**Kick-off memo: battery transfer cart with a scissor lift**

Engineering works that carry dies, gearboxes and machine parts between benches and machine beds keep asking us for a battery-driven transfer cart with a scissor-lift deck. It runs without rails, and one person walks beside it with a radio handset. Orders come singly, about 60 a year. Each works keeps its cart for ten years, so wearing parts and electrics must be catalogue items.

Targets:
- Payload 2,000 kg, set down centrally.
- Deck at least 1,800 x 1,700 mm. Its top is no higher than 900 mm lowered and at least 1,800 mm raised. A full lift takes under 60 s.
- Cart no larger than 2,400 x 2,200 mm, turning within a 4.5 m circle.
- At least 15 m/min laden, on indoor concrete with slopes up to 2%. Ground clearance at least 50 mm.
- 40 full lifts and 2 km on one charge; 100,000 lifts in its life.
- 24 V, to suit the customers' chargers; 3.7 kW of installed motor power.
- Empty mass no more than 2,500 kg. Customers offload it with a 3 t crane and a spreader frame wider than the cart.
- No battery unit over 40 kg, so that two people can change them.
- EN 1570-1: a descending deck stops when it meets something, and moving gaps do not trap fingers.
- With the power dead, one person can lower or raise the deck and free the cart for towing, without reaching underneath.

We want to sell at about €26,000, which leaves €16,000 for materials and labour.

We are steel fabricators with a small machine shop. No machine here takes a whole welded frame, and large frames come off the welding table up to 3 mm out. At this volume there is no money for patterns or dies.

**Design reasoning**

**What the load asks of floor and lift**

I expect the cart to weigh about 2,280 kg, so it rolls at 4,280 kg, or 42.0 kN. Taking 2.5% for rolling resistance and 2% for the slope, it needs 1.9 kN of thrust. The lift works hardest as the deck leaves its rests, because a flat scissor has the poorest leverage.

**Two short stages instead of one long one**

The deck's pins lie 56 mm under its top, and the base pins 400 mm above the floor. At a deck height of 1,800 mm a single stage must span 1,344 mm. Even with 1,700 mm between its end pins it would stand at 52°, with its feet only 1,040 mm apart under a deck of 1,800 mm or more.

Two stages with 1,520 mm arms stand at 31° when fully raised, with their feet 1,303 mm apart. The deck travels from 802 to 2,022 mm. It comes down on four posts, so the cylinders carry nothing when parked.

**Getting the deck off its posts**

At lift-off the deck moves 5.3 times as fast as the cylinder rods. The payload therefore asks 19.6 x 5.3 = 104 kN, and deck and arms about 35 kN more. Two 90 mm pistons of 6,362 mm² share this 139 kN at 109 bar. I allow 115 bar with friction and set the relief at 127 bar.

One central cylinder would be simpler, but it would push the upper beam at mid-span. Over 1,240 mm a simple span sees 139 x 1.24 / 4 = 43 kN m, or at least 254 MPa in the 160 x 80 x 10 tube, too much for welds that see 100,000 lifts. Two cylinders at 555 mm from the centre line push 65 mm from the inner arms. The beam sits on the arms' neutral axis, where its welds are strained least.

The power pack gives 6 L/min. The stroke of 326 mm takes 4.15 L, so a lift lasts 41 s. A burst valve in each cylinder port holds the deck if a pipe or hose fails.

**Pins in frames that come out crooked**

The arms are S355 tube, 140 x 60 mm, with 8 mm walls in the outer arms and 10 mm in the inner ones. They pass each other at 30 mm to keep fingers safe. No machine here takes a welded frame, so its bosses, feet and cylinder lugs are left undersize and finished in line in a jig. Washers of several thicknesses take up the sideways error.

The rear stage joint carries most, an estimated 59 kN a side. At both stage joints each arm ends in a solid 60 mm head with a pressed-in boss, which keeps welds away from the pin. A 40 mm shaft of 42CrMo4 runs the full width. It is bought straight, tempered and ground, since hardening would bend 1,551 mm of bar. If it breaks the deck falls. At 35 mm its estimated stress would reach 630 MPa against a yield of 750, which leaves little in hand; at 40 mm it is 630 x (35/40)³ = 422 MPa. The centre pins are as thick, so that all bosses and bushes are of one size.

In a straight head the 55 mm boss would leave only 34 - 27.5 = 6.5 mm of steel at the near edge, and half of the 59 kN would load that strip to 76 MPa. The heads are therefore flame-cut from 60 mm plate with a crown of 42 mm radius round the pin, which leaves 14.5 mm and 34 MPa. The price is a finger gap: with the deck down the next arm lies 27 mm from the crown, where a straight head would keep 33.

**Turning where it stands**

One steered drive wheel in front would save a gearmotor, but three-point support leaves the front deck corners outside the triangle. I use two driven rear wheels, 1,600 mm apart, and two twin-wheel castors. The cart turns about the middle of its driven axle line. Its furthest corner is 950 mm to the side and 1,675 mm ahead, so it sweeps 3.85 m.

Each 750 W motor gives 4.8 N m. Through the 68:1 reducer at 90% that is 294 N m, or 2.03 kN at a 145 mm radius. Two wheels give 4.06 kN against the 1.9 needed. Turning from rest is harder: the drives give 2 x 2.03 x 0.8 = 3.2 kN m rated, and I estimate that the castors ask 2.9. The controllers allow half as much again for a short time.

**Wheels that bolt into a V**

Cast bearing housings would need a pattern. Instead, each box is flame-cut from 60 mm plate, bored, and milled on two square feet. These seat in a welded 90° V, which locates the axle without machining the chassis. Self-aligning roller bearings accept what error remains. The whole wheel set comes out downward. The gearmotor hangs on the axle, with a rubber-bushed arm to hold its torque.

**Batteries between the beams**

Lead batteries for 4.8 kWh weigh 128 kg, so a single block is out. Four 12 V, 100 Ah units weigh 32 kg each. Forty lifts take 40 x 41 s x 24 V x 120 A = 1.3 kWh, and 2 km of laden travel about 1 kWh. The batteries lie in a folded tray hung under two cross beams. Apart from the wheels, the lowest points of the cart are the round parts about the drive axle, such as the bearing boxes and reducer flanges, 145 - 82 = 63 mm above the floor.

**Keeping hands out**

An aluminium bar hangs 48 mm under the deck rim all round. The first few millimetres of rise trip a plunger switch, which shuts the lowering valve. The bar can rise 25 mm, so about 20 mm are left for stopping. At the fastest descent of 42 mm/s that is 0.5 s. Raising and lowering are hold-to-run on the bought radio handset, which also drives the cart. Hinged props secure the empty deck for service.

**Work that suits a fabrication shop**

Plates are laser-cut and tubes sawn; pins and bosses are turned. The chassis is two girders of 10 mm plate joined by five cross beams. The lift has its own base frame, held by six M16 bolts in 30 mm holes under heavy washers. That gives 7 mm of play all round, enough for two frames that are each 3 mm out. Gearmotors, castors, cylinders, power pack and switches are bought.

**Leads, assembly and service**

Cables run inside the chassis to seven keyed plugs on a control box that slides out at the rear. One hose feeds a tee between the cylinders, and a coiled lead climbs to the bar switches. The order is chassis, wheel sets, batteries, electrics, base frame, lower stage, cylinders, upper stage, deck. On the rear face are a lowering knob, a hand-pump coupling and a T-handle that frees both brakes. Under the skirt, a hand would have to reach beneath the cart for them.

**Check against the brief**

- Payload 2,000 kg: not shown yet. Lift-off asks 115 bar by estimate and the relief opens at 127, so the pressure is to be measured at the rated load; the structure is to be proved by test.
- Deck: met, 2,000 x 1,900 mm, from 802 to 2,022 mm.
- Lift time: met, 41 s.
- Outside size: met, 2,120 x 1,970 mm over sensor hoods, isolator knob and lifting lugs.
- Turning circle: met, 3.85 m; turning from rest under load is to be tested.
- Speed: met with the deck down, 1,500 / 68 x π x 0.29 = 20 m/min; rolling and a 2% slope together take 1.9 of the drives' 4.06 kN. With the deck raised the cart only creeps, at 3 m/min.
- Clearance: met, 63 mm.
- One charge: about 2.3 of 4.8 kWh; to be tested.
- 100,000 lifts: to be tested. The upper arms are estimated at 200,000; the stage shaft and the arm heads have no such estimate, and are what the test must prove.
- 24 V and 3.7 kW: met, 2.2 + 2 x 0.75 kW.
- Mass: 2,280 kg by estimate; to be weighed.
- Offloading: four lugs on the sides take slings from the spreader frame; to be tested.
- Battery units: met, 32 kg. They lift out with only a few millimetres to spare.
- Stop on contact: to be tested.
- Finger gaps: missed in places. The arms keep 30 mm from each other except at the crowns of their heads, where 27 mm are left with the deck down, the lower arms and beam close to 10 to 15 mm over the base frame, the upper arms to about 10 mm under the deck, the cylinders' foot pins pass the lower inner arms at 17 mm, and the props and their rests pass the roller guides at 5 to 8 mm. Hold-to-run, lamps and buzzers reduce that risk but do not remove it. Catalogue bellows between deck and base frame must keep hands out all round; how they fold clear of the safety bar, which passes the rear posts at 26 mm, and how they open to reach the props has to be worked out.
- Work with dead power: the controls stand on the rear face itself, 180 - 100 = 80 mm above the skirt's edge, so no hand reaches underneath. Their working is to be tested, with a hand pump that is bought separately.
- Catalogue parts: missed in part. Bushes, bearings, tyres, batteries and switches are catalogue items; the control board, rollers, pins and thrust washers are our own, and we must keep spares. A catalogue 24 V controller must replace the board; if none fits the box, the box must be enlarged. Would you accept the turned parts with spares held for ten years?
- Cost: not costed; parts and hours must be priced against the €16,000 before release. Flame-cut boxes, laser-cut plate, ready-ground shaft bar and catalogue drives serve it.

Two limits belong in the handbook. The relief valve cannot weigh a load put on a raised deck, and the props are for an empty deck only. The rated load must also be stencilled on all four sides of the deck rim, in black figures 60 mm high, where whoever loads it can read it. A pressure switch would be no cure: it would notice a moderate overload only near the bottom, and hold it up just short of its posts.

The model that follows does not have the bellows, the stencilled figures and the bought controller yet. We will not release the cart for building without the bellows. The figures and the bought controller can follow before the first delivery.

design.py (build123d, millimetres) builds the pieces and their assembly, and ends with product, the parts list, where each made piece names the folder of its shop programs. Its other words: bodies: what moves as one, the first standing still; joins: how the copies of a body hold; joints: a tree, each at 0 in the pose drawn; stops: copies that meet at the end of a range; loops: pins that close a linkage; couples: gears, screws, belts and cables; followers: pushed along until they touch; rolls: how it runs on the floor; cables: drawn only; order: each copy with the way it comes from, and how far; show: about six seconds of the product at work; along: threaded on before the wire is fixed; carries: the load of its use; yearly: how many are made in a year; spec: the ratings, loads, sizes and flows of such a product; drives: what moves each axis; tools: tool points with their payload; unit: two parts of one bought reducer or screw. Part 1 of 5:

FILE: design.py
"""Battery transfer cart with a two-stage hydraulic scissor lift, 2,000 kg. The front is at -y, the right side at +x."""
import math

from build123d import *


# ---- Chassis
LENGTH, WIDTH = 2000, 1900
TOP, SKIRT = 350, 100  # top face and lower edge above the floor
PLATE = 10
UNDER = TOP - PLATE
END = 995  # outer face of the end plates
INNER_END = END - PLATE
SIDE = 915  # outer face of the side plates
WEB = 700  # inner face of the side girders
OPENING = 590  # half the width of the opening in the top
TOP_END = 300  # depth of the top plates at the ends
GIRDER_END = 395  # the girders are open underneath from here on
BEAM = (80, 80, 6)  # tubes are (width, height, wall)
BEAM_Y = (-920, -400, -60, 325, 710)
STRINGER = (40, 60, 4)
STRINGER_X, SHORT_STRINGER_X = 400, 250
EYE_Y, EYE_T, EYE_OUT, EYE_R, EYE_HOLE, EYE_TALL = (-505, 385), 15, 38, 32, 30, 105  # lifting lugs
BUSH_Y, BUSH_Z, BUSH_HOLE = (-850, 900), 245, 40  # cable bushes in the inner webs
BEAM_UNDER = UNDER - BEAM[1]
CASTOR_BAY, CASTOR_BAY_Y = BEAM_Y[1] - BEAM_Y[0] - BEAM[0], (BEAM_Y[0] + BEAM_Y[1]) / 2  # clear length and middle of the bay between the first two beams

# ---- Wheel sets
WHEEL_D, WHEEL_W, TREAD = 290, 80, 25
BAND, BAND_GRIP = 5, 0.18  # steel band of the press-on tyre, and how much larger the rim is than its bore
BAND_D = WHEEL_D - 2 * (TREAD + BAND)
AXLE_Y, AXLE_Z, TRACK = 615, WHEEL_D / 2, 800
HUB_D, HUB_L = 100, 90
SEAT, SEAT_T, SEAT_W, SEAT_END = 95, 20, 100, 175  # V seats: face from the axle, section, lower end
SEAT_BOLT, WINDOW = 100, 45  # bolt down the slope, and the window for its nut
INNER_WINDOW = 70  # these nuts lie in the plane of the web, and a spanner passes on both sides of them
RIB_AT, RIB_TALL = -15, 80
BOX_T, BOX_R, BOX_FOOT, BOX_TOE, BOX_PEAK, BOX_HOLE = 60, 82, 25, 128, 45, 80  # bearing boxes
BOX_X = 95  # middle of a box from the middle of its wheel
BEARING = (50, 90, 28)  # sealed spherical roller bearing 22210, which aligns itself in boxes on welded seats
BEARING_AT = 80  # inner face from the middle of the wheel
BEARING_LAND = 58  # outside of the inner ring
BOX_SEAT = BOX_X + BOX_T / 2 - BEARING_AT  # depth of the bearing seat
SPIGOT = BOX_SEAT - BEARING[2]
CAP_SPIGOT = SPIGOT - 0.2  # stops short of the bearing, so that the flange seats
CAP_T, CAP_BOSS_D, CAP_BOSS, CAP_RECESS_D, CAP_RECESS, CAP_PCD, CAP_TAP = 15, 110, 6, 80, 5, 140, 20
NIPPLE_AT = (26, -15)
WHEEL_SEAT_D, COLLAR_D, DRIVE_D, AXLE_END, DRIVE_END = 52, 58, 45, 115, 185
WHEEL_KEY, DRIVE_KEY = (16, 10, 63, 6, 4.3), (14, 9, 56, 5.5, 3.8)  # DIN 6885: width, height, length, depth in shaft and hub
DRIVE_KEY_AT = -150
AXLE_FITS = (BEARING[0] + 0.01, WHEEL_SEAT_D + 0.06, DRIVE_D - 0.02)  # k6 in the bearings, pressed in the wheel, sliding in the reducer
RATIO, MOTOR_NM, MOTOR_RPM, MOTOR_PEAK = 68, 4.8, 1500, 1.5  # the peak is the controller's limit, as a multiple of the rated current
GEAR_D, GEAR_FLANGE, GEAR_L, MOTOR_END, BRAKE_D, BRAKE_L, ROTOR_SHAFT = 120, 14, 170, 410, 87, 36, 20
GEAR_NOSE_D, GEAR_NOSE_AT, GEAR_FLANGE_AT, SET_SCREW_AT, SET_SCREW_L = 90, 24, 75, 12, 10  # the gearmotor hangs on the axle alone, and a set screw on the key keeps it there
TORQUE_REACH, TORQUE_T, TORQUE_EYE_R, TORQUE_ROOT = 160, 15, 28, 90  # torque arm: from axle to eye, thickness, round the eye, width at its root
TORQUE_BUSH, TORQUE_SLEEVE, RUBBER_GRIP = (20, 36, 20), (12.2, 20, 26), 0.5
TORQUE_LUG, TORQUE_SLOT, TORQUE_WASHER = (24, 10), (23, 13), (13, 24, 2.5)  # the lug's radius and thickness; its upright slot takes up the welded frame's error
MOTOR_BOX_AT, MOTOR_BOX_TOP = 375, 88  # terminal box
RELEASE_D, RELEASE_L, RELEASE_AT = 10, 112, MOTOR_END + BRAKE_L - 7  # the brake's release lever
CASTOR_X, CASTOR_Y, CASTOR_H, CASTOR_D, CASTOR_W, TRAIL = 455, -735, 305, 250, 60, 100  # twin wheels, which roll round their swivel
CASTOR_PLATE, CASTOR_HOLES, CASTOR_PAD, CASTOR_PAD_T = (255, 200, 12), (210, 160), 300, 20

# ---- Base frame
BASE_L, BASE_W, BASE_RIM = 1810, 1660, (30, 60, 3)
BASE_X, BASE_Y = BASE_W / 2 - BASE_RIM[0], BASE_L / 2 - BASE_RIM[0]  # inside of the rim
FLOOR = TOP + PLATE
FRONT_STRIP, REAR_STRIP, SLAT, SLAT_Y = 180, 250, 120, (185, 490)
RAIL, CROSS_RAIL_Y, CROSS_RAIL_L, RAIL_X, RAIL_L = (30, 30, 3), -90, 1360, 300, 750  # the cross rail stops a finger short of the outer arms
BASE_BOLTS = ((650, -820), (650, 130), (740, 820))  # of the right side, clear of roller, prop and pivot lug
BASE_HOLE, BASE_WASHER = 30, (17.5, 56, 5)  # each M16 has 7 of play all round, for two weldments of 3 each
RIM_SCREW_X, RIM_SCREW_PITCH = (-2, -1, 0, 1, 2), 390
RIM_SLEEVE, SWITCH_SLEEVE = (12, 1.5), (8, 1)  # diameter and wall of the tubes that keep screws from crushing the rim
SPARE_HOLE = 5  # two holes in the right rim, for a second place of the limit switch
POST, POST_X, POST_TOP, POST_CAP = (80, 40, 4), 510, 786, (84, 44, 10)
POST_Y = BASE_Y - POST[1] / 2

# ---- Scissor. An arm's x runs from its foot pin along the tube, its y across the tube, its z along the pins
ARM_PINS, ANGLE = 1520, 31  # between the end pins, and the slope of that line
TOP_ANGLE = ANGLE + 0.25  # past the limit switch, the pistons meet their stop tubes
ARM, FOOT_TUBE = (140, 60, 8), (140, 60, 6)  # the thinner wall of the feet leaves room for a roller
INNER_ARM = (*ARM[:2], 10)  # the cylinders bend the upper pair
OFFSET = 36  # the end pins lie this far to either side of the tube's centre line
HALF = math.sqrt((ARM_PINS / 2) ** 2 - OFFSET**2)
SKEW = math.degrees(math.asin(2 * OFFSET / ARM_PINS))
CENTRE_PIN, STAGE_PIN = (HALF, OFFSET), (2 * HALF, 2 * OFFSET)
FOOT_L = 130  # the shaped foot is a short length, butt-welded on
NOSE_R, FOOT_CUT, FOOT_STEP, FOOT_STEP_R = 25, 28, 55, 12
ARM_END, OUTER_HEAD, INNER_HEAD, HEAD_R = 1570, 120, 100, 12  # each arm ends in a solid head, butt-welded on and dressed flush, which bears the stage boss
CROWN_R = 42  # round the stage pin, where a straight head would leave too little steel beside the boss
INNER_X, ARM_GAP = 650, 30  # the gap that EN 1570-1 asks between scissor arms
OUTER_X = INNER_X + ARM[1] + ARM_GAP
PIVOT_Y = 760
ROLLER_D, ROLLER_W = 80, 42
PIVOT_Z = FLOOR + ROLLER_D / 2
SPAN, RISE = ARM_PINS * math.cos(math.radians(ANGLE)), ARM_PINS * math.sin(math.radians(ANGLE))
PIN_D, FOOT_PIN_D, RAM_PIN_D, RUNNING = 40, 25, 40, 0.15  # RUNNING comes off each pin (c9)
BOSS_D, BOSS_COLLAR_D, THRUST_T, BOSS_PLAY = 55, 60, 4, 0.6  # thrust washers are picked from 2 to 6 thick, to suit the frames as welded
FOOT_WASHER = (25.5, 44, 2.5)  # beside each roller and pivot lug, picked from 0.5 to 5 thick to suit the feet and lugs as welded
BOSS_L = ARM[1] + (ARM_GAP - THRUST_T - BOSS_PLAY) / 2
BOSS_GRIP, BOSS_BEVEL = 0.08, 2  # interference in its arm; lead-in, and bevel for the flush weld of a centre boss
BOSS_LIP, BOSS_RELIEF = (42, 3), (44.5, 4)  # bore and length of the lip behind the bushes, and of the groove in which the reamer runs out
ARM_BUSH, FOOT_BUSH = (PIN_D, 44, 30), (FOOT_PIN_D, 28, 20)
BUSH_GRIP, BUSH_SUNK = 0.06, 0.5  # a bush is this much larger than its bore, and lies this far under the face
FLAG_R, FLAG_TIP_R, FLAG_REACH, FLAG_T, FLAG_SCREW, FLAG_TAP, PIN_PROUD = 32, 15, 50, 8, 8, 12, 3
PIN_WASHER = (40.5, 66, 4)  # picked from 1 to 7 thick, so that it makes 8 with its thrust washer and the circlip seats
SHAFT_EDGE, SHAFT_TAP = 0.4, 22  # chamfer of the stage shafts, and the depth of their M12
CLIP = {25: (23.9, 1.2, 1.3, 3, 4.4), 40: (37.5, 1.75, 1.85, 4.4, 6), 50: (47, 2, 2.15, 5.1, 6.9)}  # DIN 471: groove, ring, groove width, breadth, lugs
PIN_HEAD, PIN_HEAD_OVER, PIN_TAIL, END_PLAY = 4, 10, 5, 0.8  # head's thickness, how much wider it is, shaft beyond the groove
GUIDE, GUIDE_Y, GUIDE_SLOT = (250, 54, 10), -770, (13, 240)  # slotted plates that keep the rollers on their tracks
DECK_GUIDE = (320, 82)  # its lip stands free, on a neck of 80
PEG_D, PEG_L, GUIDE_PLAY = 12, 10, 3.5  # pegs on the heads of the roller pins, and the room between head and guide
LUG_R, LUG_TAIL, LUG_HEEL = 30, 70, 20  # pivot lugs
LOWER_BEAM, LOWER_BEAM_AT = (300, 50, 8), (195, -7)
UPPER_BEAM, UPPER_BEAM_AT = (160, 80, 10), (1230, OFFSET)  # on the arms' neutral axis, where its welds are least strained
WIDE_TIE, STAGE_TIE_AT, TOP_TIE_AT = (100, 50, 5), (1403, 77), (160, 77)
FOOT_TIE, FOOT_TIE_AT = (60, 40, 4), (90, 82)
DECK_TIE, DECK_TIE_AT = (60, 30, 3), (75, 29)
INNER_SPAN, OUTER_SPAN = 2 * INNER_X - ARM[1], 2 * OUTER_X - ARM[1]
PROP_L, PROP_W, PROP_T, PROP_R, PROP_ANGLE, PROP_GAP = 300, 50, 10, 5, 10, 2
PROP_REST, PROP_REST_AT = (60, 8, 15), 175  # the stowed prop lies on it, and its underside is the cam of the top limit switch
PROP_STOP = (42, 20, 20)  # as wide as the prop can stray; lower than its centre line, so that the load keeps it down

# ---- Hydraulics. A cylinder's x runs from its foot pin toward its rod
RAM_X, RAM_FOOT, RAM_HEAD = 555, (385, 18), (1125, -60)  # pins, on the lower outer and the upper inner arms
RAM_LUG_T, RAM_LUG_GAP, LOWER_LUG_R, UPPER_LUG_R = 20, 42, 50, 45
LUG_SHOULDER = (90, -20)  # where an upper lug's back bends, from its pin
LUG_STRAP, LUG_PLAY = 20, 1  # an upper lug goes right round its beam
RAM_WASHER = (40.5, 56, 5)  # under the head of each cylinder pin, picked from 1 to 7 thick to suit the fork as welded
BORE, ROD_D, BARREL_D, BARREL_FROM, BARREL_TO, RAM_EYE_D, RAM_EYE_W = 90, 50, 108, 56, 695, 76, 40
BORE_FROM, PISTON_L, ROD_NECK = 72, 60, 75
WORKING_BAR, RELIEF_BAR, PUMP_FLOW = 115, 127, 6  # the rated load at lift-off, with friction; 110% of that; litres a minute
PORT_AT, PORT_TOP, PORT_D = 84, 66, 16.66  # G3/8
PIPE_D, PIPE_WALL, PIPE_R, PIPE_OFF, PIPE_FROM, PIPE_AT, TEE_SEAT = 10, 1.5, 25, 82, 108, 165, 15
TANK, TANK_Y, TANK_Z = (300, 315, 165), -30, 35  # size, front face, underside above the floor strips
DRAIN_AT = (60, 25)  # from the tank's front face and its underside
PACK_BASE, PACK_BOLT_X, PACK_AXIS, BLOCK_L, PUMP_MOTOR = (380, 440, 5), 172, 105, 50, (125, 210)
BLOCK, BLOCK_SCREWS, MOTOR_FLANGE, MOTOR_SCREWS = 120, 70, 10, 102
BLOCK_Y = TANK_Y + TANK[1]
PORT_UP, SERVICE_PORT_UP = -25, 20  # both open into the cylinder line, behind the check valve
PORT_Y, STARTER, STARTER_Y, STARTER_UP = BLOCK_Y + BLOCK_L / 2, (44, 70), BLOCK_Y + 150, PACK_AXIS + 85

# ---- Deck
DECK_L, DECK_W, DECK_Y, DECK_T, DECK_INSET = 2000, 1900, -60, 6, 4
PAYLOAD = 2000  # kg
DECK_RIM = (8, 110)  # a skirt of flat bar, behind which the safety bar rises
SIDE_RIB, DECK_RIB = (60, 80, 6), (40, 60, 4)
SIDE_RIB_X, RIB_PITCH, CROSS_RIB_PITCH = 845, 210, 475  # the side ribs leave room for pliers at the pivot pins
DOUBLER_L, DOUBLER_T, DOUBLER_Y = 440, 10, 670  # roller track, pivot pad and seat on the posts in one
DOUBLER_FROM, DOUBLER_TO = 2 * RIB_PITCH + DECK_RIB[0] / 2, SIDE_RIB_X - SIDE_RIB[0] / 2
DECK_EYE, DECK_EYE_D = (500, 815), 16  # four holes for M16 eye bolts (DIN 580), tapped through plate and doubler
DECK_UNDER = PIVOT_Z + 2 * RISE + ROLLER_D / 2 + DOUBLER_T
RIM_UNDER = DECK_UNDER - DECK_RIM[1]
BAR, BAR_INSET, BAR_DROP, BAR_GAP = (25, 50, 3), 12, 48, 12  # safety bar, an angle with its flange on top; BAR_DROP is under the rim, BAR_GAP across its mitres
BAR_GROOVE = (3, 1, 24)  # along its outer face: width, depth, height
BAR_TRAVEL = 25
BAR_TOP = DECK_RIM[1] + BAR_DROP - BAR[1]  # under the deck plate
HANGER_AT, HANGER_INSET, HANGER_D, HANGER_SHOULDER_D, HANGER_HOLE, HANGER_TAP = 600, 27, 8, 20, 14, 14  # the bar has 3 of play all round six of its pins
HANGER_L, HANGER_WASHER = BAR_TOP + BAR[2], (5.5, 18, 2)
GUIDE_HOLE = 10  # two pins at opposite corners guide the bar, which is squared to them before its corners are tightened
CORNER_T, CORNER_LEG, CORNER_PLAY, CORNER_SCREW = 5, 48, 0.3, (38, 14)
BAR_SWITCH, BAR_SWITCH_SCREWS, BAR_SWITCH_AT, SWITCH_PAD = (36, 20, 60), 48, RIB_PITCH / 2, (64, 24, 8)
PLUNGER_OUT = BAR_TOP - SWITCH_PAD[2]  # from a switch's foot to the tip of its free plunger
DOWN_SWITCH_Y = 500  # under the left lower outer arm

# ---- Electrics
LAMP_X, LAMP_Z, LAMP_SCREWS, LEAD_HOLE = 805, 225, 88, 12
STOP_Y, STOP_Z, RECESS, RECESS_FLANGE, RECESS_DEEP, RECESS_WALL, RECESS_SCREWS = -850, 181, 94, 116, 36, 4, 105
FRONT_SENSOR, REAR_SENSOR = (0, 160), (-360, 220)
HOOD_W, HOOD_H, HOOD_L, HOOD_T, HOOD_EAR, HOOD_EAR_H, HOOD_SCREWS = 66, 62, 65, 2, 20, 52, 92
BUZZER_AT = (-620, 240)
SOCKET_AT, SOCKET_HOLE, SOCKET_PCD = (400, 230), 62, 84
PANEL_W, PANEL_H, PANEL_T, PANEL_Z, PANEL_EAR, PANEL_SCREW_X, PANEL_GAP = 490, 214, 3, 231, (45, 50), 268, 240
CONTROL_Z, BUTTON_HOLE, METER_D = 237, 22.3, 52
ISOLATOR_X, KEY_X, PANEL_STOP_X, METER_X, SELECTOR_X = 190, 95, 15, -75, -165
CASE_W, CASE_H, CASE_L, CASE_T, CASE_LIP, CASE_Z = 470, 200, 220, 3, 26, 128  # control box
CASE_FLOOR, CASE_BACK, CASE_Y = CASE_Z + CASE_T, END - CASE_L, END - CASE_L / 2
LID_T, LID_SCREWS = 2, (436, 160)
SILL_H, BOX_RAIL, BOX_RAIL_X = 16, (200, 210, 5), 305  # the control box slides on two rails
FITTING_X, FITTING_Z, FITTING_HOLE = (295, 490, -280, -500), 180, 16.5  # lowering knob, hand pump's coupling, pendant socket and brake release, on the rear plates
PLUG_PITCH, PLUG_Z, PLUG_THREAD, PLUG_D, PLUG_BORE, PLUG_L = 62, 225, 40, 50, 28, 50  # one row on the back of the box
DRIVE_PLUG_X, SIGNAL_PLUG_X, CHARGE_PLUG_X, BATTERY_PLUG_X, PUMP_PLUG_X = [k * PLUG_PITCH for k in (3, 2, 1, 0, -1)]
BOARD, BOARD_Y, BOARD_HOLES, STANDOFF = (200, 100, 1.6), 842, [(x, y) for x in (-93, 0, 93) for y in (-30, 30)], 10
BOARD_ROW, POLE = 42, 5.08  # terminal rows from the middle of the board, and their pitch
OUTER_TERMINALS = {"charger": (82, 2), "right stop": (66, 2), "right lamps": (53, 2), "front sensor": (37, 3), "top limit": (21, 2), "radio": (5, 3), "pack": (-16, 4), "bar": (-34, 2),
                   "rear sensor": (-50, 3), "left stop": (-66, 2), "deck down": (-82, 2)}  # middle, poles
INNER_TERMINALS = {"radio stop": (82, 2), "right drive": (63, 4), "contactor": (44, 2), "key": (31, 2), "stop": (18, 2), "supply": (5, 2), "meter": (-8, 2), "selector": (-21, 2),
                   "left lamps": (-34, 2), "left drive": (-63, 4), "radio hold": (-84, 3)}
CONTROLLER, CONTROLLER_AT, CONTROLLER_SCREWS = (90, 96, 40), (160, 842), 108
CONTACTOR, CONTACTOR_AT, CONTACTOR_SCREWS = (60, 40, 52), (70, 930), 74
FUSE, FUSE_AT, FUSE_SCREWS = (84, 28, 26), (-45, 925), 98
BRANCH_FUSE, BRANCH_FUSE_SCREWS, BRANCH_FUSE_STUDS, BRANCH_FUSE_Z = (60, 24, 20), 80, 36, 295  # on the back of the box, under its lid
DRIVE_FUSE_X, CHARGE_FUSE_X, CONTROL_FUSE_X = 165, -55, 55
RETURN_BAR, RETURN_BAR_AT, RETURN_BAR_SCREWS = (56, 24, 26), (-155, 925), 70
RECEIVER, RECEIVER_Z, RECEIVER_SCREWS, RECEIVER_HOLE = (100, 50, 28), 165, 114, 30
EAR_T, STUD = 4, 12  # mounting ears and terminal studs of the bought units
WASHER_T = 1.6  # M6
BATTERY, BATTERY_Y, BATTERY_POLE = (508, 110, 223), (BEAM_Y[1] + BEAM_Y[2]) / 2, (25, 28)  # slim blocks, which lift out between the raised lower beam and the cross rail
BATTERY_PITCH, BATTERY_STOP = (BATTERY[0] + 4, BATTERY[1] + 20), (20, 230, 15)  # two rows of two, with the clamp's bolts between the rows
BATTERY_Z = 75  # low enough for poles and fuse to stay under the lid
TRAY_L, TRAY_T, TRAY_R, TRAY_FLANGE, TRAY_SCREW_X = 1080, 4, 5, 60, (-500, -170, 170, 500)
TRAY_W, TRAY_H = BEAM_Y[2] - BEAM_Y[1] - BEAM[0], BEAM_UNDER - BATTERY_Z + TRAY_T
TRAY_SCREWS = [(x, k * (TRAY_W + BEAM[0]) / 2) for x in TRAY_SCREW_X for k in (1, -1)]
CLAMP, CLAMP_BOLTS = (700, 60, 8), [(s * BATTERY_PITCH[0] / 2, 0) for s in (1, -1)]
BATTERY_LID, LID_SCREW_X, LID_SCREW_OFF = (1150, 390, 4), (-450, 0, 450), 12  # its screws stand beyond the middle of the beams, clear of the cross rail
BATTERY_LID_SCREWS = [(x, k * ((TRAY_W + BEAM[0]) / 2 + LID_SCREW_OFF)) for x in LID_SCREW_X for k in (1, -1)]
LIMIT_Y, LIMIT, LIMIT_SCREWS, LIMIT_SCREW_Z = -390, (26, 28, 95), 72, 35
LIMIT_TRAVEL, LIMIT_OVERTRAVEL, LIMIT_GUIDE, LIMIT_BRACKET, PLUNGER_D = 6, 10, 45, 6, 6

# ---- P-clips under the cross beams
CABLE_CLIP_D = 20  # diameter of the cable, pipe or hose that it holds
CABLE_CLIP_W = 15  # width of the steel band
CABLE_CLIP_T = 1  # thickness of the band
CABLE_CLIP_LINER = 1.8  # thickness of the rubber under the band
CABLE_CLIP_BEND = 1.5  # inner radius of the upper leg's bend
CABLE_CLIP_HOLE = 6.4  # screw hole
CABLE_CLIP_HX = 20.5  # from the bundle's axis to the screw
CABLE_CLIP_END = 28  # from the bundle's axis to the legs' end
CABLE_CLIP_RUN = 8.33  # straight rubber on the lower leg
CABLE_CLIP_ARC = 298  # how far the rubber goes round the loop
CABLE_CLIP_WIDE = 17.4  # width over the rubber
LOOM_X, LOOM_Z = 670, BEAM_UNDER - CABLE_CLIP_D / 2 - CABLE_CLIP_LINER - CABLE_CLIP_T

SIDES = (1, -1)
UP, DOWN = (Align.CENTER, Align.CENTER, Align.MIN), (Align.CENTER, Align.CENTER, Align.MAX)
CORNERED = (Align.MIN, Align.MIN)


def at(origin, x=(1, 0, 0), z=(0, 0, 1)):
    return Plane(origin=origin, x_dir=x, z_dir=z).location


def sin(degrees):
    return math.sin(math.radians(degrees))


def cos(degrees):
    return math.cos(math.radians(degrees))


def arm_frames(angle):
    """Lower outer, lower inner, upper inner and upper outer arms on the middle plane, with the pin lines at this slope."""
    front, high = PIVOT_Y - ARM_PINS * cos(angle), PIVOT_Z + 2 * ARM_PINS * sin(angle)
    c, s = cos(angle - SKEW), sin(angle - SKEW)
    return (at((0, front, PIVOT_Z), (0, c, s), (1, 0, 0)), at((0, PIVOT_Y, PIVOT_Z), (0, -c, s), (-1, 0, 0)),
            at((0, front, high), (0, c, -s), (-1, 0, 0)), at((0, PIVOT_Y, high), (0, -c, -s), (1, 0, 0)))


def ram_line(angle):
    """From the cylinders' foot pins to their rod pins."""
    frames = arm_frames(angle)
    return (frames[2] * Pos(*RAM_HEAD)).position - (frames[0] * Pos(*RAM_FOOT)).position


LOW_ANGLE = math.degrees(math.asin((POST_TOP - ROLLER_D / 2 - PIVOT_Z) / (2 * ARM_PINS)))  # the deck lies on the posts
LO, LI, UI, UO = arm_frames(ANGLE)
RAM_OPEN = ram_line(ANGLE).length
STROKE, OVERRUN = RAM_OPEN - ram_line(LOW_ANGLE).length, ram_line(TOP_ANGLE).length - RAM_OPEN
RAM = at((LO * Pos(*RAM_FOOT)).position, ram_line(ANGLE), (1, 0, 0))
PISTON_AT = BORE_FROM + 25 + STROKE  # its back face; the port stays open below it
FOOT_GRIP, ROLLER_GRIP, RAM_GRIP = ARM[1], ARM[1] + PROP_GAP + PROP_T + 0.5, RAM_LUG_GAP + 2 * RAM_LUG_T + RAM_WASHER[2]
CENTRE_GRIP = OUTER_X - INNER_X + ARM[1] + PIN_WASHER[2] + END_PLAY
PROP_X = OUTER_X + ARM[1] / 2 + PROP_GAP
PROP_SLOPE = ANGLE - SKEW + PROP_ANGLE
LIMIT_X = PROP_X + PROP_T - PLUNGER_D / 2
LIMIT_TIP = PIVOT_Z + (LIMIT_Y - PIVOT_Y + SPAN) * sin(PROP_SLOPE) / cos(PROP_SLOPE) - ((PROP_W + PLUNGER_D) / 2 + PROP_REST[1]) / cos(PROP_SLOPE)  # middle of the ball end that the cam presses


# ======== Shapes that several pieces share

def tube_section(width, height, wall):
    with BuildSketch() as section:
        RectangleRounded(width, height, 1.5 * wall)
        RectangleRounded(width - 2 * wall, height - 2 * wall, 0.5 * wall, mode=Mode.SUBTRACT)
    return section.sketch


def tube(section, length):
    """Rectangular tube along x, about the origin."""
    with BuildPart() as piece:
        extrude(Plane.YZ * tube_section(*section), amount=length / 2, both=True)
    return piece.part


def mitred_tube(section, length, holes=()):
    """One side of a frame: its outer face on y = 0, its underside on z = 0. holes: (plane, diameter, depth)."""
    width, height, _ = section
    with BuildPart() as piece:
        with Locations((0, width / 2, height / 2)):
            add(tube(section, length))
        with BuildSketch():
            Trapezoid(length, width, 45, align=(Align.CENTER, Align.MIN))
        extrude(amount=height, mode=Mode.INTERSECT)
        for plane, d, depth in holes:
            with Locations(plane):
                Cylinder(d / 2, depth, align=UP, mode=Mode.SUBTRACT)
    return piece.part


def flat(length, width, thickness, holes=(), d=0, corner=0):
    """A plate about the origin, standing on z = 0."""
    with BuildPart() as piece:
        with BuildSketch():
            RectangleRounded(length, width, corner) if corner else Rectangle(length, width)
            if holes:
                with Locations(*holes):
                    Circle(d / 2, mode=Mode.SUBTRACT)
        extrude(amount=thickness)
    return piece.part


def ring(bore, outside, length, edge=0):
    with BuildPart() as piece:
        Cylinder(outside / 2, length, align=UP)
        Hole(bore / 2)
        if edge:
            chamfer(piece.edges().filter_by(GeomType.CIRCLE), edge)
    return piece.part


def turned(profile):
    """A solid of revolution about z from (radius, z) corners."""
    with BuildPart() as piece:
        with BuildSketch(Plane.XZ):
            Polygon(*profile, align=None)
        revolve(axis=Axis.Z)
    return piece.part


def clip_groove(d, z, way=1):
    """Corners of a DIN 471 groove that starts at z, on a shaft of the true diameter d."""
    floor, _, width, *_ = CLIP[round(d)]
    return [(d / 2, z), (floor / 2, z), (floor / 2, z + way * width), (d / 2, z + way * width)]


def grid(x, y):
    return [(i * x / 2, k * y / 2) for i in SIDES for k in SIDES]


def tangent(point, centre, radius, hand):
    """Where a line from the point touches the circle; hand 1 keeps the circle on its left."""
    away = Vector(point) - Vector(centre)
    spot = Vector(centre) + away.normalized().rotate(Axis.Z, hand * math.degrees(math.acos(radius / away.length))) * radius
    return (spot.X, spot.Y)


# ======== Chassis. Upright plates are drawn at their height above the floor

def girder_outline(window):
    """A web of the side girders, with the notch for the V seats and the windows for their nuts."""
    reach = SEAT + SEAT_T
    with BuildSketch() as web:
        with Locations((-INNER_END, SKIRT)):
            Rectangle(2 * INNER_END, UNDER - SKIRT, align=CORNERED)
        with Locations(Location((AXLE_Y, AXLE_Z), 45)):
            with Locations((reach, reach)):
                Rectangle(4 * reach, 4 * reach, align=(Align.MAX, Align.MAX), mode=Mode.SUBTRACT)
            with Locations((reach + WINDOW / 2, -SEAT_BOLT), Location((-SEAT_BOLT, reach + WINDOW / 2), 90)):
                Rectangle(WINDOW, window, mode=Mode.SUBTRACT)
    return web.sketch


def make_side_plate():
    with BuildPart() as plate:
        with BuildSketch():
            add(girder_outline(WINDOW))
            with Locations((STOP_Y, STOP_Z)):
                RectangleRounded(RECESS + 1, RECESS + 1, 8, mode=Mode.SUBTRACT)
                with GridLocations(RECESS_SCREWS, RECESS_SCREWS, 2, 2):
                    Circle(4 / 2, mode=Mode.SUBTRACT)
        extrude(amount=PLATE)
    return plate.part


def make_inner_web():
    with BuildPart() as web:
        with BuildSketch():
            add(girder_outline(INNER_WINDOW))
            with Locations(*[(y, BUSH_Z) for y in BUSH_Y]):
                Circle(BUSH_HOLE / 2, mode=Mode.SUBTRACT)
        extrude(amount=PLATE)
    return web.part


def end_plate(left, right, sensor=None, socket=None, buzzer=None, panel_screw=None, fittings=()):
    with BuildPart() as plate:
        with BuildSketch() as outline:
            with Locations((left, SKIRT)):
                Rectangle(right - left, UNDER - SKIRT, align=CORNERED)
            fillet(outline.vertices().group_by(Axis.Y)[0], 12)
            with Locations(*[(x, LAMP_Z) for x in (LAMP_X, -LAMP_X) if left < x < right]):
                Circle(LEAD_HOLE / 2, mode=Mode.SUBTRACT)
                with GridLocations(0, LAMP_SCREWS, 1, 2):
                    Circle(4 / 2, mode=Mode.SUBTRACT)
            if sensor:
                with Locations(sensor):
                    Circle(18.5 / 2, mode=Mode.SUBTRACT)  # for an M18 sensor
                    with GridLocations(HOOD_SCREWS, 0, 2, 1):
                        Circle(4 / 2, mode=Mode.SUBTRACT)
            if socket:
                with Locations(socket):
                    Circle(SOCKET_HOLE / 2, mode=Mode.SUBTRACT)
                    with PolarLocations(SOCKET_PCD / 2, 4, 45):
                        Circle(5 / 2, mode=Mode.SUBTRACT)
            if buzzer:
                with Locations(buzzer):
                    Circle(LEAD_HOLE / 2, mode=Mode.SUBTRACT)
            if fittings:
                with Locations(*[(x, FITTING_Z) for x in fittings]):
                    Circle(FITTING_HOLE / 2, mode=Mode.SUBTRACT)
            if panel_screw:
                with Locations((panel_screw, CONTROL_Z)):
                    Circle(10 / 2, mode=Mode.SUBTRACT)
        extrude(amount=PLATE)
    return plate.part


def make_front_plate():
    return end_plate(-WIDTH / 2, WIDTH / 2, sensor=FRONT_SENSOR, buzzer=BUZZER_AT)


def make_right_rear_plate():
    return end_plate(PANEL_GAP, WIDTH / 2, socket=SOCKET_AT, panel_screw=PANEL_SCREW_X, fittings=FITTING_X[:2])


def make_left_rear_plate():
    return end_plate(-WIDTH / 2, -PANEL_GAP, sensor=REAR_SENSOR, panel_screw=-PANEL_SCREW_X, fittings=FITTING_X[2:])


def make_top_side_plate():
    return flat(WIDTH / 2 - OPENING, LENGTH, PLATE, [(x - (WIDTH / 2 + OPENING) / 2, y) for x, y in BASE_BOLTS], 17.5)


def make_top_end_plate():
    return flat(2 * OPENING, TOP_END, PLATE)


def make_bottom_flange():
    return flat(SIDE - WEB - 2 * PLATE, INNER_END + GIRDER_END - PLATE, PLATE)


def make_diaphragm():
    return flat(SIDE - WEB - 2 * PLATE, UNDER - SKIRT, PLATE)


def beam_screws():
    """M6 in the underside, for the battery tray and the cable clips. All five beams are alike."""
    return [*TRAY_SCREW_X, *[s * (LOOM_X - CABLE_CLIP_HX) for s in SIDES]]


def make_cross_beam():
    with BuildPart() as beam:
        add(tube(BEAM, 2 * WEB))
        with Locations(*[(x, 0, -BEAM[1] / 2) for x in beam_screws()]):
            Cylinder(6 / 2, BEAM[2], align=UP, mode=Mode.SUBTRACT)
        with Locations(*[(x, -LID_SCREW_OFF, BEAM[1] / 2) for x in LID_SCREW_X]):
            Cylinder(6 / 2, BEAM[2], align=DOWN, mode=Mode.SUBTRACT)  # M6, for the battery lid
    return beam.part


def make_stringer():
    return tube(STRINGER, BEAM_Y[3] - BEAM_Y[2] - BEAM[0])


def make_short_stringer():
    return tube(STRINGER, CASTOR_BAY)


def make_wheel_seat():
    """One leg of a V seat: x runs down its slope, y from the axle."""
    with BuildPart() as seat:
        with BuildSketch():
            Polygon((-SEAT, SEAT), (SEAT_END, SEAT), (SEAT_END, SEAT + SEAT_T), (-SEAT - SEAT_T, SEAT + SEAT_T), align=None)
        extrude(amount=SEAT_W / 2, both=True)
        with Locations(Plane.XZ * Pos(SEAT_BOLT, 0)):
            Hole(17.5 / 2)
    return seat.part


def make_seat_rib():
    out = TRACK + BOX_X + SEAT_W / 2 - SIDE
    with BuildPart() as rib:
        with BuildSketch():
            Polygon((0, 0), (out, 0), (out, 12), (8, RIB_TALL), (0, RIB_TALL), align=None)
        extrude(amount=PLATE)
    return rib.part


def make_lifting_lug():
    eye = (EYE_OUT, -EYE_R)
    with BuildPart() as lug:
        with BuildSketch():
            Polygon((0, -EYE_TALL), tangent((0, -EYE_TALL), eye, EYE_R, 1), (EYE_OUT, 0), (0, 0), align=None)
            with Locations(eye):
                Circle(EYE_R)
                Circle(EYE_HOLE / 2, mode=Mode.SUBTRACT)
        extrude(amount=EYE_T)
    return lug.part


def make_castor_pad():
    return flat(CASTOR_PAD, CASTOR_BAY, CASTOR_PAD_T, [(x, y + CASTOR_Y - CASTOR_BAY_Y) for x, y in grid(*CASTOR_HOLES)], 16)


def make_panel_sill():
    return flat(2 * PANEL_GAP, SILL_H, PLATE)


def make_box_rail():
    """The control box lies on its inner edge."""
    return flat(*BOX_RAIL)


def make_torque_lug():
    """About its bolt; it reaches back to the face of the last cross beam."""
    radius, thickness = TORQUE_LUG
    with BuildPart() as lug:
        with BuildSketch():
            Rectangle(BEAM_Y[4] - BEAM[0] / 2 - AXLE_Y, 2 * radius, align=(Align.MIN, Align.CENTER))
            Circle(radius)
            SlotOverall(*TORQUE_SLOT, rotation=90, mode=Mode.SUBTRACT)
        extrude(amount=thickness / 2, both=True)
    return lug.part


def make_battery_tray():
    """A top hat that is screwed up under two cross beams."""
    outer, inner, edge, under = TRAY_W / 2, TRAY_W / 2 - TRAY_T, TRAY_W / 2 + TRAY_FLANGE, TRAY_H - TRAY_T
    with BuildPart() as tray:
        with BuildSketch(Plane.YZ) as section:
            half = [(inner, TRAY_T), (inner, TRAY_H), (edge, TRAY_H), (edge, under), (outer, under), (outer, 0)]
            Polygon(*[(-y, z) for y, z in half], *half[::-1], align=None)
            for radius, corners in ((TRAY_R, ((inner, TRAY_T), (outer, under))), (TRAY_R + TRAY_T, ((outer, 0), (inner, TRAY_H)))):
                fillet([v for v in section.sketch_local.vertices() if (round(abs(v.X)), round(v.Y)) in corners], radius)
        extrude(amount=TRAY_L / 2, both=True)
        with Locations(*CLAMP_BOLTS):
            Hole(11 / 2)
        with Locations(*TRAY_SCREWS):
            Hole(8 / 2)
    return tray.part


def make_battery_stop():
    return flat(*BATTERY_STOP)


def make_battery_clamp():
    with BuildPart() as clamp:
        add(flat(*CLAMP, CLAMP_BOLTS, 11, 5))
        with GridLocations(BRANCH_FUSE_SCREWS, 0, 2, 1):
            Hole(5 / 2)  # M5, for the battery fuse
    return clamp.part


def make_battery_lid():
    """An insulating cover over the poles and the fuse."""
    return flat(*BATTERY_LID, BATTERY_LID_SCREWS, 8, 10)


# ======== Wheel sets. z runs along the axle

def box_outline(stock=0):
    """A corner bearing box: two feet square to each other, on +x and +y. stock is left on their soles."""
    sole, instep = SEAT + stock, SEAT - BOX_FOOT
    with BuildSketch() as outline:
        Polygon((sole, -BOX_TOE), (sole, BOX_PEAK - stock), (BOX_PEAK - stock, sole), (-BOX_TOE, sole), (-BOX_TOE, instep), (0, instep), (instep, 0), (instep, -BOX_TOE), align=None)
        Circle(BOX_R)
        fillet([v for v in outline.vertices() if abs(math.hypot(v.X, v.Y) - BOX_R) < 0.01 and abs(max(v.X, v.Y) - instep) < 0.01], 8)
        Circle(BOX_HOLE / 2, mode=Mode.SUBTRACT)
    return outline.sketch


def make_bearing_box():
    with BuildPart() as box:
        extrude(box_outline(), amount=BOX_T)
        with Locations((0, 0, BOX_T)):
            Cylinder(BEARING[1] / 2, BOX_SEAT, align=DOWN, mode=Mode.SUBTRACT)  # H7
            Cone(BEARING[1] / 2, BEARING[1] / 2 + 1, 1, align=DOWN, mode=Mode.SUBTRACT)
            with PolarLocations(CAP_PCD / 2, 3, 225):
                Cylinder(10 / 2, CAP_TAP, align=DOWN, mode=Mode.SUBTRACT)
                Cylinder(8.5 / 2, CAP_TAP + 6, align=DOWN, mode=Mode.SUBTRACT)
        with Locations(at((SEAT, -SEAT_BOLT, BOX_T / 2), (0, 1, 0), (1, 0, 0)), at((-SEAT_BOLT, SEAT, BOX_T / 2), z=(0, 1, 0))):
            Cylinder(17.5 / 2, BOX_FOOT, align=DOWN, mode=Mode.SUBTRACT)
    return box.part


def cap_profile():
    spigot, boss, top = BEARING[1] / 2 - 0.05, CAP_BOSS_D / 2, CAP_T + CAP_BOSS
    return [(0, CAP_RECESS), (CAP_RECESS_D / 2, CAP_RECESS), (CAP_RECESS_D / 2, -CAP_SPIGOT), (spigot - 1, -CAP_SPIGOT), (spigot, 1 - CAP_SPIGOT), (spigot, 0), (BOX_R - 1, 0), (BOX_R, 1),
            (BOX_R, CAP_T - 2), (BOX_R - 2, CAP_T), (boss, CAP_T), (boss, top - 2), (boss - 2, top), (0, top)]


def make_bearing_cap():
    with BuildPart() as cap:
        add(turned(cap_profile()))
        with PolarLocations(CAP_PCD / 2, 3, 270):
            Hole(11 / 2)
        with Locations(NIPPLE_AT):
            Hole(10 / 2)  # M10 x 1
    return cap.part


def axle_profile():
    journal, seat, drive = AXLE_FITS[0], AXLE_FITS[1] / 2, AXLE_FITS[2] / 2
    j, collar, clip = journal / 2, COLLAR_D / 2, BEARING_AT + BEARING[2]
    return [(0, -DRIVE_END), (drive - 1, -DRIVE_END), (drive, 1 - DRIVE_END), (drive, -AXLE_END), (j - 1, -AXLE_END), (j, 1 - AXLE_END), *clip_groove(journal, -clip, -1)[::-1],
            (j, -BEARING_AT), (collar, -BEARING_AT), (collar, -HUB_L / 2), (seat, -HUB_L / 2), (seat, HUB_L / 2 - 2), (j, HUB_L / 2 - 1),
            *clip_groove(journal, clip), (j, AXLE_END - 1), (j - 1, AXLE_END), (0, AXLE_END)]


def key_place(key, shaft_d, z):
    return at((shaft_d / 2 - key[3], 0, z), (0, 0, 1), (1, 0, 0))


def make_axle():
    with BuildPart() as axle:
        add(turned(axle_profile()))
        for key, d, z in ((WHEEL_KEY, WHEEL_SEAT_D, 0), (DRIVE_KEY, DRIVE_D, DRIVE_KEY_AT)):
            with BuildSketch(Plane(key_place(key, d, z))):
                SlotOverall(key[2], key[0])
            extrude(amount=key[1], mode=Mode.SUBTRACT)
    return axle.part


def make_axle_spacer():
    return ring(BEARING[0] + 0.1, COLLAR_D, BEARING_AT - HUB_L / 2, 0.6)


def wheel_profile():
    rim, hub, bore = (BAND_D + BAND_GRIP) / 2, HUB_D / 2, WHEEL_SEAT_D / 2
    half = [(bore, HUB_L / 2 - 1), (bore + 1, HUB_L / 2), (hub - 1, HUB_L / 2), (hub, HUB_L / 2 - 1), (hub, WHEEL_W / 2), (rim - 1, WHEEL_W / 2), (rim, WHEEL_W / 2 - 1)]
    return [(r, -z) for r, z in half] + half[::-1]


def make_wheel_centre():
    with BuildPart() as centre:
        add(turned(wheel_profile()))
        Box(WHEEL_SEAT_D / 2 + WHEEL_KEY[4], WHEEL_KEY[0], HUB_L, align=(Align.MIN, Align.CENTER, Align.CENTER), mode=Mode.SUBTRACT)
    return centre.part


def make_tyre_band():
    return ring(BAND_D, BAND_D + 2 * BAND, WHEEL_W)


def make_tread():
    with BuildPart() as tread:
        Cylinder(WHEEL_D / 2, WHEEL_W)
        fillet(tread.edges().filter_by(GeomType.CIRCLE), 8)
        Hole(WHEEL_D / 2 - TREAD)
    return tread.part


def make_torque_arm():
    """Screwed to the reducer's flange; its eye stands over the axle."""
    eye, root = (0, TORQUE_REACH), TORQUE_ROOT / 2
    with BuildPart() as lever:
        with BuildSketch():
            Polygon((root, BOX_R / 2), tangent((root, BOX_R / 2), eye, TORQUE_EYE_R, 1), tangent((-root, BOX_R / 2), eye, TORQUE_EYE_R, -1), (-root, BOX_R / 2), align=None)
            Circle(BOX_R)
            Circle((GEAR_NOSE_D + 1) / 2, mode=Mode.SUBTRACT)
            with Locations(eye):
                Circle(TORQUE_EYE_R)
                Circle(TORQUE_BUSH[1] / 2, mode=Mode.SUBTRACT)
        extrude(amount=TORQUE_T)
        with PolarLocations(CAP_PCD / 2, 3, 270):
            Hole(10 / 2)  # M10
    return lever.part


# ======== Base frame

def rim_screw_planes():
    return [at((k * RIM_SCREW_PITCH, 0, BASE_RIM[1] / 2), z=(0, 1, 0)) for k in RIM_SCREW_X]


def limit_screw_planes():
    return [at((LIMIT_Y + k * LIMIT_SCREWS / 2, 0, LIMIT_SCREW_Z), z=(0, 1, 0)) for k in SIDES]


def make_end_rim():
    return mitred_tube(BASE_RIM, BASE_W, [(p, RIM_SLEEVE[0], BASE_RIM[0]) for p in rim_screw_planes()])


def sleeve(d, wall):
    return ring(d - 2 * wall, d, BASE_RIM[0])


def make_rim_sleeve():
    return sleeve(*RIM_SLEEVE)


def make_corner_sleeve():
    """Tapped M8, in the two front corners, where a nut would be in the way of the prop stop."""
    return ring(8, RIM_SLEEVE[0], BASE_RIM[0])


def make_switch_sleeve():
    return sleeve(*SWITCH_SLEEVE)


def right_rim_holes():
    return [(p, SWITCH_SLEEVE[0], BASE_RIM[0]) for p in limit_screw_planes()] + [(p * Pos(LIMIT_SCREWS / 2, 0), SPARE_HOLE, BASE_RIM[0]) for p in limit_screw_planes()]


def make_right_rim():
    return mitred_tube(BASE_RIM, BASE_L, right_rim_holes())


def make_left_rim():
    return mitred_tube(BASE_RIM, BASE_L)


def make_side_strip():
    return flat(BASE_X - OPENING, 2 * BASE_Y, PLATE, [(x - (BASE_X + OPENING) / 2, y) for x, y in BASE_BOLTS], BASE_HOLE)


def make_front_strip():
    return flat(2 * OPENING, FRONT_STRIP, PLATE)


def make_rear_strip():
    return flat(2 * OPENING, REAR_STRIP, PLATE)


def make_slat():
    return flat(2 * OPENING, SLAT, PLATE, [(s * PACK_BOLT_X, 0) for s in SIDES], 10)


def make_cross_rail():
    return tube(RAIL, CROSS_RAIL_L)


def make_pack_rail():
    return tube(RAIL, RAIL_L)


def make_rail_cap():
    return flat(RAIL[0] - 2, RAIL[1] - 2, RAIL[2], corner=3.5)


def make_post():
    return tube(POST, POST_TOP - POST_CAP[2] - FLOOR)


def make_post_cap():
    return flat(*POST_CAP, corner=6)


def pivot_lug_outline():
    heel = (LUG_TAIL, LUG_HEEL - ROLLER_D / 2)
    with BuildSketch() as outline:
        Polygon((-LUG_R, -ROLLER_D / 2), (LUG_TAIL, -ROLLER_D / 2), heel, tangent(heel, (0, 0), LUG_R, 1), (-LUG_R, 0), align=None)
        Circle(LUG_R)
    return outline.sketch


def make_pivot_lug():
    with BuildPart() as lug:
        extrude(pivot_lug_outline(), amount=ROLLER_W / 2, both=True)
        Hole(FOOT_BUSH[1] / 2)  # H7
        chamfer(lug.edges().filter_by(GeomType.CIRCLE).filter_by(lambda e: e.radius < LUG_R - 1), 0.5)
    return lug.part


def make_foot_washer():
    return ring(*FOOT_WASHER)


def make_prop_stop():
    return flat(*PROP_STOP)


def slotted_guide(length, height):
    """y = 0 is the line of the roller pin; the slot is open at the front, where the roller is entered."""
    with BuildPart() as guide:
        with BuildSketch():
            with Locations((0, -ROLLER_D / 2)):
                Rectangle(length, height, align=CORNERED)
            SlotOverall(2 * GUIDE_SLOT[1], GUIDE_SLOT[0], mode=Mode.SUBTRACT)
        extrude(amount=GUIDE[2] / 2, both=True)
    return guide.part


def make_roller_guide():
    return slotted_guide(*GUIDE[:2])


def make_deck_guide():
    return slotted_guide(*DECK_GUIDE)


# ======== Scissor

def arm(section, head, keeper_hole):
    """The tube between foot and head."""
    with BuildPart() as piece:
        with Locations(((FOOT_L + ARM_END - head) / 2, OFFSET)):
            add(tube(section, ARM_END - head - FOOT_L))
        with Locations(CENTRE_PIN):
            Hole(BOSS_D / 2)
            if keeper_hole:
                with Locations((-FLAG_REACH, 0)):
                    Hole(FLAG_SCREW / 2)  # tapped in both walls, so that left and right arms are alike
    return piece.part


def make_outer_arm():
    return arm(ARM, OUTER_HEAD, True)


def make_inner_arm():
    return arm(INNER_ARM, INNER_HEAD, False)

def arm_head(length, keeper_holes):
    """Solid, so that the boss bears over the arm's whole width and no weld lies at the pin."""
    with BuildPart() as head:
        with Locations((ARM_END - length / 2, OFFSET)):
            Box(length, *ARM[:2])
        fillet(head.edges().filter_by(Axis.X), HEAD_R)
        with Locations(STAGE_PIN):
            Cylinder(CROWN_R, ARM[1])
            Hole(BOSS_D / 2)  # H7
            if keeper_holes:
                with Locations(*[at((-FLAG_REACH, 0, k * ARM[1] / 2), z=(0, 0, k)) for k in SIDES]):
                    Cylinder(FLAG_SCREW / 2, FLAG_TAP, align=DOWN, mode=Mode.SUBTRACT)
                    Cylinder(6.8 / 2, FLAG_TAP + 6, align=DOWN, mode=Mode.SUBTRACT)
    return head.part


def make_outer_head():
    return arm_head(OUTER_HEAD, True)


def make_inner_head():
    return arm_head(INNER_HEAD, False)


def foot_outline():
    """Seen from the side: the end is cut upright, rounded about the pin, and stepped to clear the roller or lug."""
    low, high = OFFSET - ARM[0] / 2, OFFSET + ARM[0] / 2
    nose = (-NOSE_R * cos(FOOT_CUT), NOSE_R * sin(FOOT_CUT))
    with BuildSketch() as outline:
        Polygon((0, low), (FOOT_L, low), (FOOT_L, high), ((high * sin(FOOT_CUT) - NOSE_R) / cos(FOOT_CUT), high), nose, (0, 0), align=None)
        with Locations((FOOT_STEP, -NOSE_R)):
            RectangleRounded(FOOT_L, FOOT_L, FOOT_STEP_R, align=(Align.MAX, Align.MAX), mode=Mode.SUBTRACT)
        Circle(NOSE_R)
    return outline.sketch


def make_arm_foot():
    with BuildPart() as foot:
        with Locations((0, OFFSET)):
            add(tube(FOOT_TUBE, 2 * FOOT_L))
        extrude(foot_outline(), amount=ARM[1], both=True, mode=Mode.INTERSECT)
        Hole(FOOT_PIN_D / 2)  # H7
    return foot.part


def boss_profile(bore, lip=False):
    """From the arm's flush face at z = 0 to the collar, which faces the other arm."""
    b, o, c = bore / 2, (BOSS_D + BOSS_GRIP) / 2, BOSS_COLLAR_D / 2
    mouth, groove, floor = (BOSS_LIP[0] if lip else bore) / 2, BOSS_RELIEF[0] / 2, BOSS_LIP[1]
    step = [(b, floor + BOSS_RELIEF[1]), (groove, floor + BOSS_RELIEF[1]), (groove, floor), (mouth, floor)] if lip else []
    return [(mouth, 1), (mouth + 1, 0), (o - BOSS_BEVEL, 0), (o, BOSS_BEVEL), (o, ARM[1]), (c, ARM[1]), (c, BOSS_L - 0.5), (c - 0.5, BOSS_L), (b + 1, BOSS_L), (b, BOSS_L - 1), *step]


def make_outer_boss():
    return turned(boss_profile(PIN_D))


def make_inner_boss():
    """Its H7 seat holds two bushes, shut in between the lip and the thrust washer."""
    return turned(boss_profile(ARM_BUSH[1], lip=True))


def make_thrust_washer():
    return ring(PIN_D + 0.3, BOSS_COLLAR_D, THRUST_T)


def make_pin_washer():
    return ring(*PIN_WASHER)


def centre_pin_profile():
    """z = 0 is the outer arm's outer face; the pin runs in toward -z."""
    d, top = PIN_D - RUNNING, FLAG_T + PIN_PROUD
    clip = -CENTRE_GRIP
    tip = clip - PIN_TAIL - 1
    return [(0, tip), (d / 2 - 1, tip), (d / 2, tip + 1), *clip_groove(d, clip, -1)[::-1], (d / 2, top - 1), (d / 2 - 1, top), (0, top)]


def make_centre_pin():
    return turned(centre_pin_profile())


def stage_shaft_profile():
    r, start, end = (PIN_D - RUNNING) / 2, -2 * OUTER_X - ARM[1], FLAG_T + PIN_PROUD
    return [(0, start), (r - SHAFT_EDGE, start), (r, start + SHAFT_EDGE), (r, end - SHAFT_EDGE), (r - SHAFT_EDGE, end), (0, end)]


def make_stage_shaft():
    with BuildPart() as shaft:
        add(turned(stage_shaft_profile()))
        with Locations((0, 0, -2 * OUTER_X - ARM[1])):
            Cylinder(12 / 2, SHAFT_TAP, align=UP, mode=Mode.SUBTRACT)
            Cylinder(10.2 / 2, SHAFT_TAP + 6, align=UP, mode=Mode.SUBTRACT)
    return shaft.part


def flag(hole):
    with BuildPart() as piece:
        with BuildSketch():
            lean = math.degrees(math.asin((FLAG_R - FLAG_TIP_R) / FLAG_REACH))
            big, small = (-FLAG_R * sin(lean), FLAG_R * cos(lean)), (-FLAG_REACH - FLAG_TIP_R * sin(lean), FLAG_TIP_R * cos(lean))
            Polygon(big, small, (small[0], -small[1]), (big[0], -big[1]), align=None)
            Circle(FLAG_R)
            with Locations((-FLAG_REACH, 0)):
                Circle(FLAG_TIP_R)
                Circle((FLAG_SCREW + 1) / 2, mode=Mode.SUBTRACT)
            Circle(hole / 2, mode=Mode.SUBTRACT)
        extrude(amount=FLAG_T)
    return piece.part


def make_pin_flag():
    return flag(PIN_D + 0.2)


def make_end_flag():  # screwed to the left end of a stage shaft
    return flag(13)


def headed_pin_profile(size, grip, peg=False):
    """The head bears on z = 0; the circlip lies at the end of the grip. A peg runs in a roller guide."""
    d, head = size - RUNNING, (size + PIN_HEAD_OVER) / 2
    clip = -grip - END_PLAY
    tip = clip - PIN_TAIL - 1
    top = PIN_HEAD + PEG_L
    crown = [(PEG_D / 2, PIN_HEAD), (PEG_D / 2, top - 1), (PEG_D / 2 - 1, top), (0, top)] if peg else [(0, PIN_HEAD)]
    return [(0, tip), (d / 2 - 1, tip), (d / 2, tip + 1), *clip_groove(d, clip, -1)[::-1], (d / 2, 0), (head, 0), (head, PIN_HEAD - 1), (head - 1, PIN_HEAD), *crown]


def make_pivot_pin():
    return turned(headed_pin_profile(FOOT_PIN_D, FOOT_GRIP))


def make_lower_roller_pin():
    return turned(headed_pin_profile(FOOT_PIN_D, ROLLER_GRIP, peg=True))


def make_upper_roller_pin():
    return turned(headed_pin_profile(FOOT_PIN_D, FOOT_GRIP, peg=True))


def make_cylinder_pin():
    return turned(headed_pin_profile(RAM_PIN_D, RAM_GRIP))


def make_cylinder_washer():
    return ring(*RAM_WASHER)


def make_roller():
    return ring(FOOT_BUSH[1], ROLLER_D, ROLLER_W, 1)


def make_prop():
    """Swung forward under the empty deck, it props the roller off its stop; stowed, it lies on its rest."""
    with BuildPart() as prop:
        with BuildSketch() as outline:
            Rectangle(PROP_L, PROP_W, align=(Align.MIN, Align.CENTER))
            fillet(outline.vertices().group_by(Axis.X)[-1], PROP_R)
            Circle(PROP_W / 2)
            Circle((FOOT_PIN_D + 0.3) / 2, mode=Mode.SUBTRACT)
        extrude(amount=PROP_T / 2, both=True)
    return prop.part


def make_prop_washer():
    return ring(FOOT_PIN_D + 0.5, 44, PROP_GAP)


def make_prop_rest():
    with BuildPart() as rest:
        Box(*PROP_REST, align=UP)
    return rest.part


def make_lower_beam():
    return tube(LOWER_BEAM, OUTER_SPAN)


def make_upper_beam():
    return tube(UPPER_BEAM, INNER_SPAN)


def make_wide_tie():
    return tube(WIDE_TIE, INNER_SPAN)


def make_foot_tie():
    return tube(FOOT_TIE, INNER_SPAN)


def make_deck_tie():
    return tube(DECK_TIE, OUTER_SPAN)


def make_lower_lug():
    """About its pin; it lies on the top of the lower beam and hooks over its rear face."""
    face = LOWER_BEAM_AT[0] + LOWER_BEAM[0] / 2 - RAM_FOOT[0]
    toe = face - 230
    with BuildPart() as lug:
        with BuildSketch():
            Polygon((toe, 0), (face, 0), (face, -LOWER_LUG_R), (0, -LOWER_LUG_R), (0, LOWER_LUG_R), (toe + 30, LOWER_LUG_R), (toe, 20), align=None)
            with BuildLine():
                ThreePointArc((0, -LOWER_LUG_R), (LOWER_LUG_R, 0), (0, LOWER_LUG_R))
                Line((0, LOWER_LUG_R), (0, -LOWER_LUG_R))
            make_face()
            Circle(RAM_PIN_D / 2, mode=Mode.SUBTRACT)
        extrude(amount=RAM_LUG_T)
    return lug.part
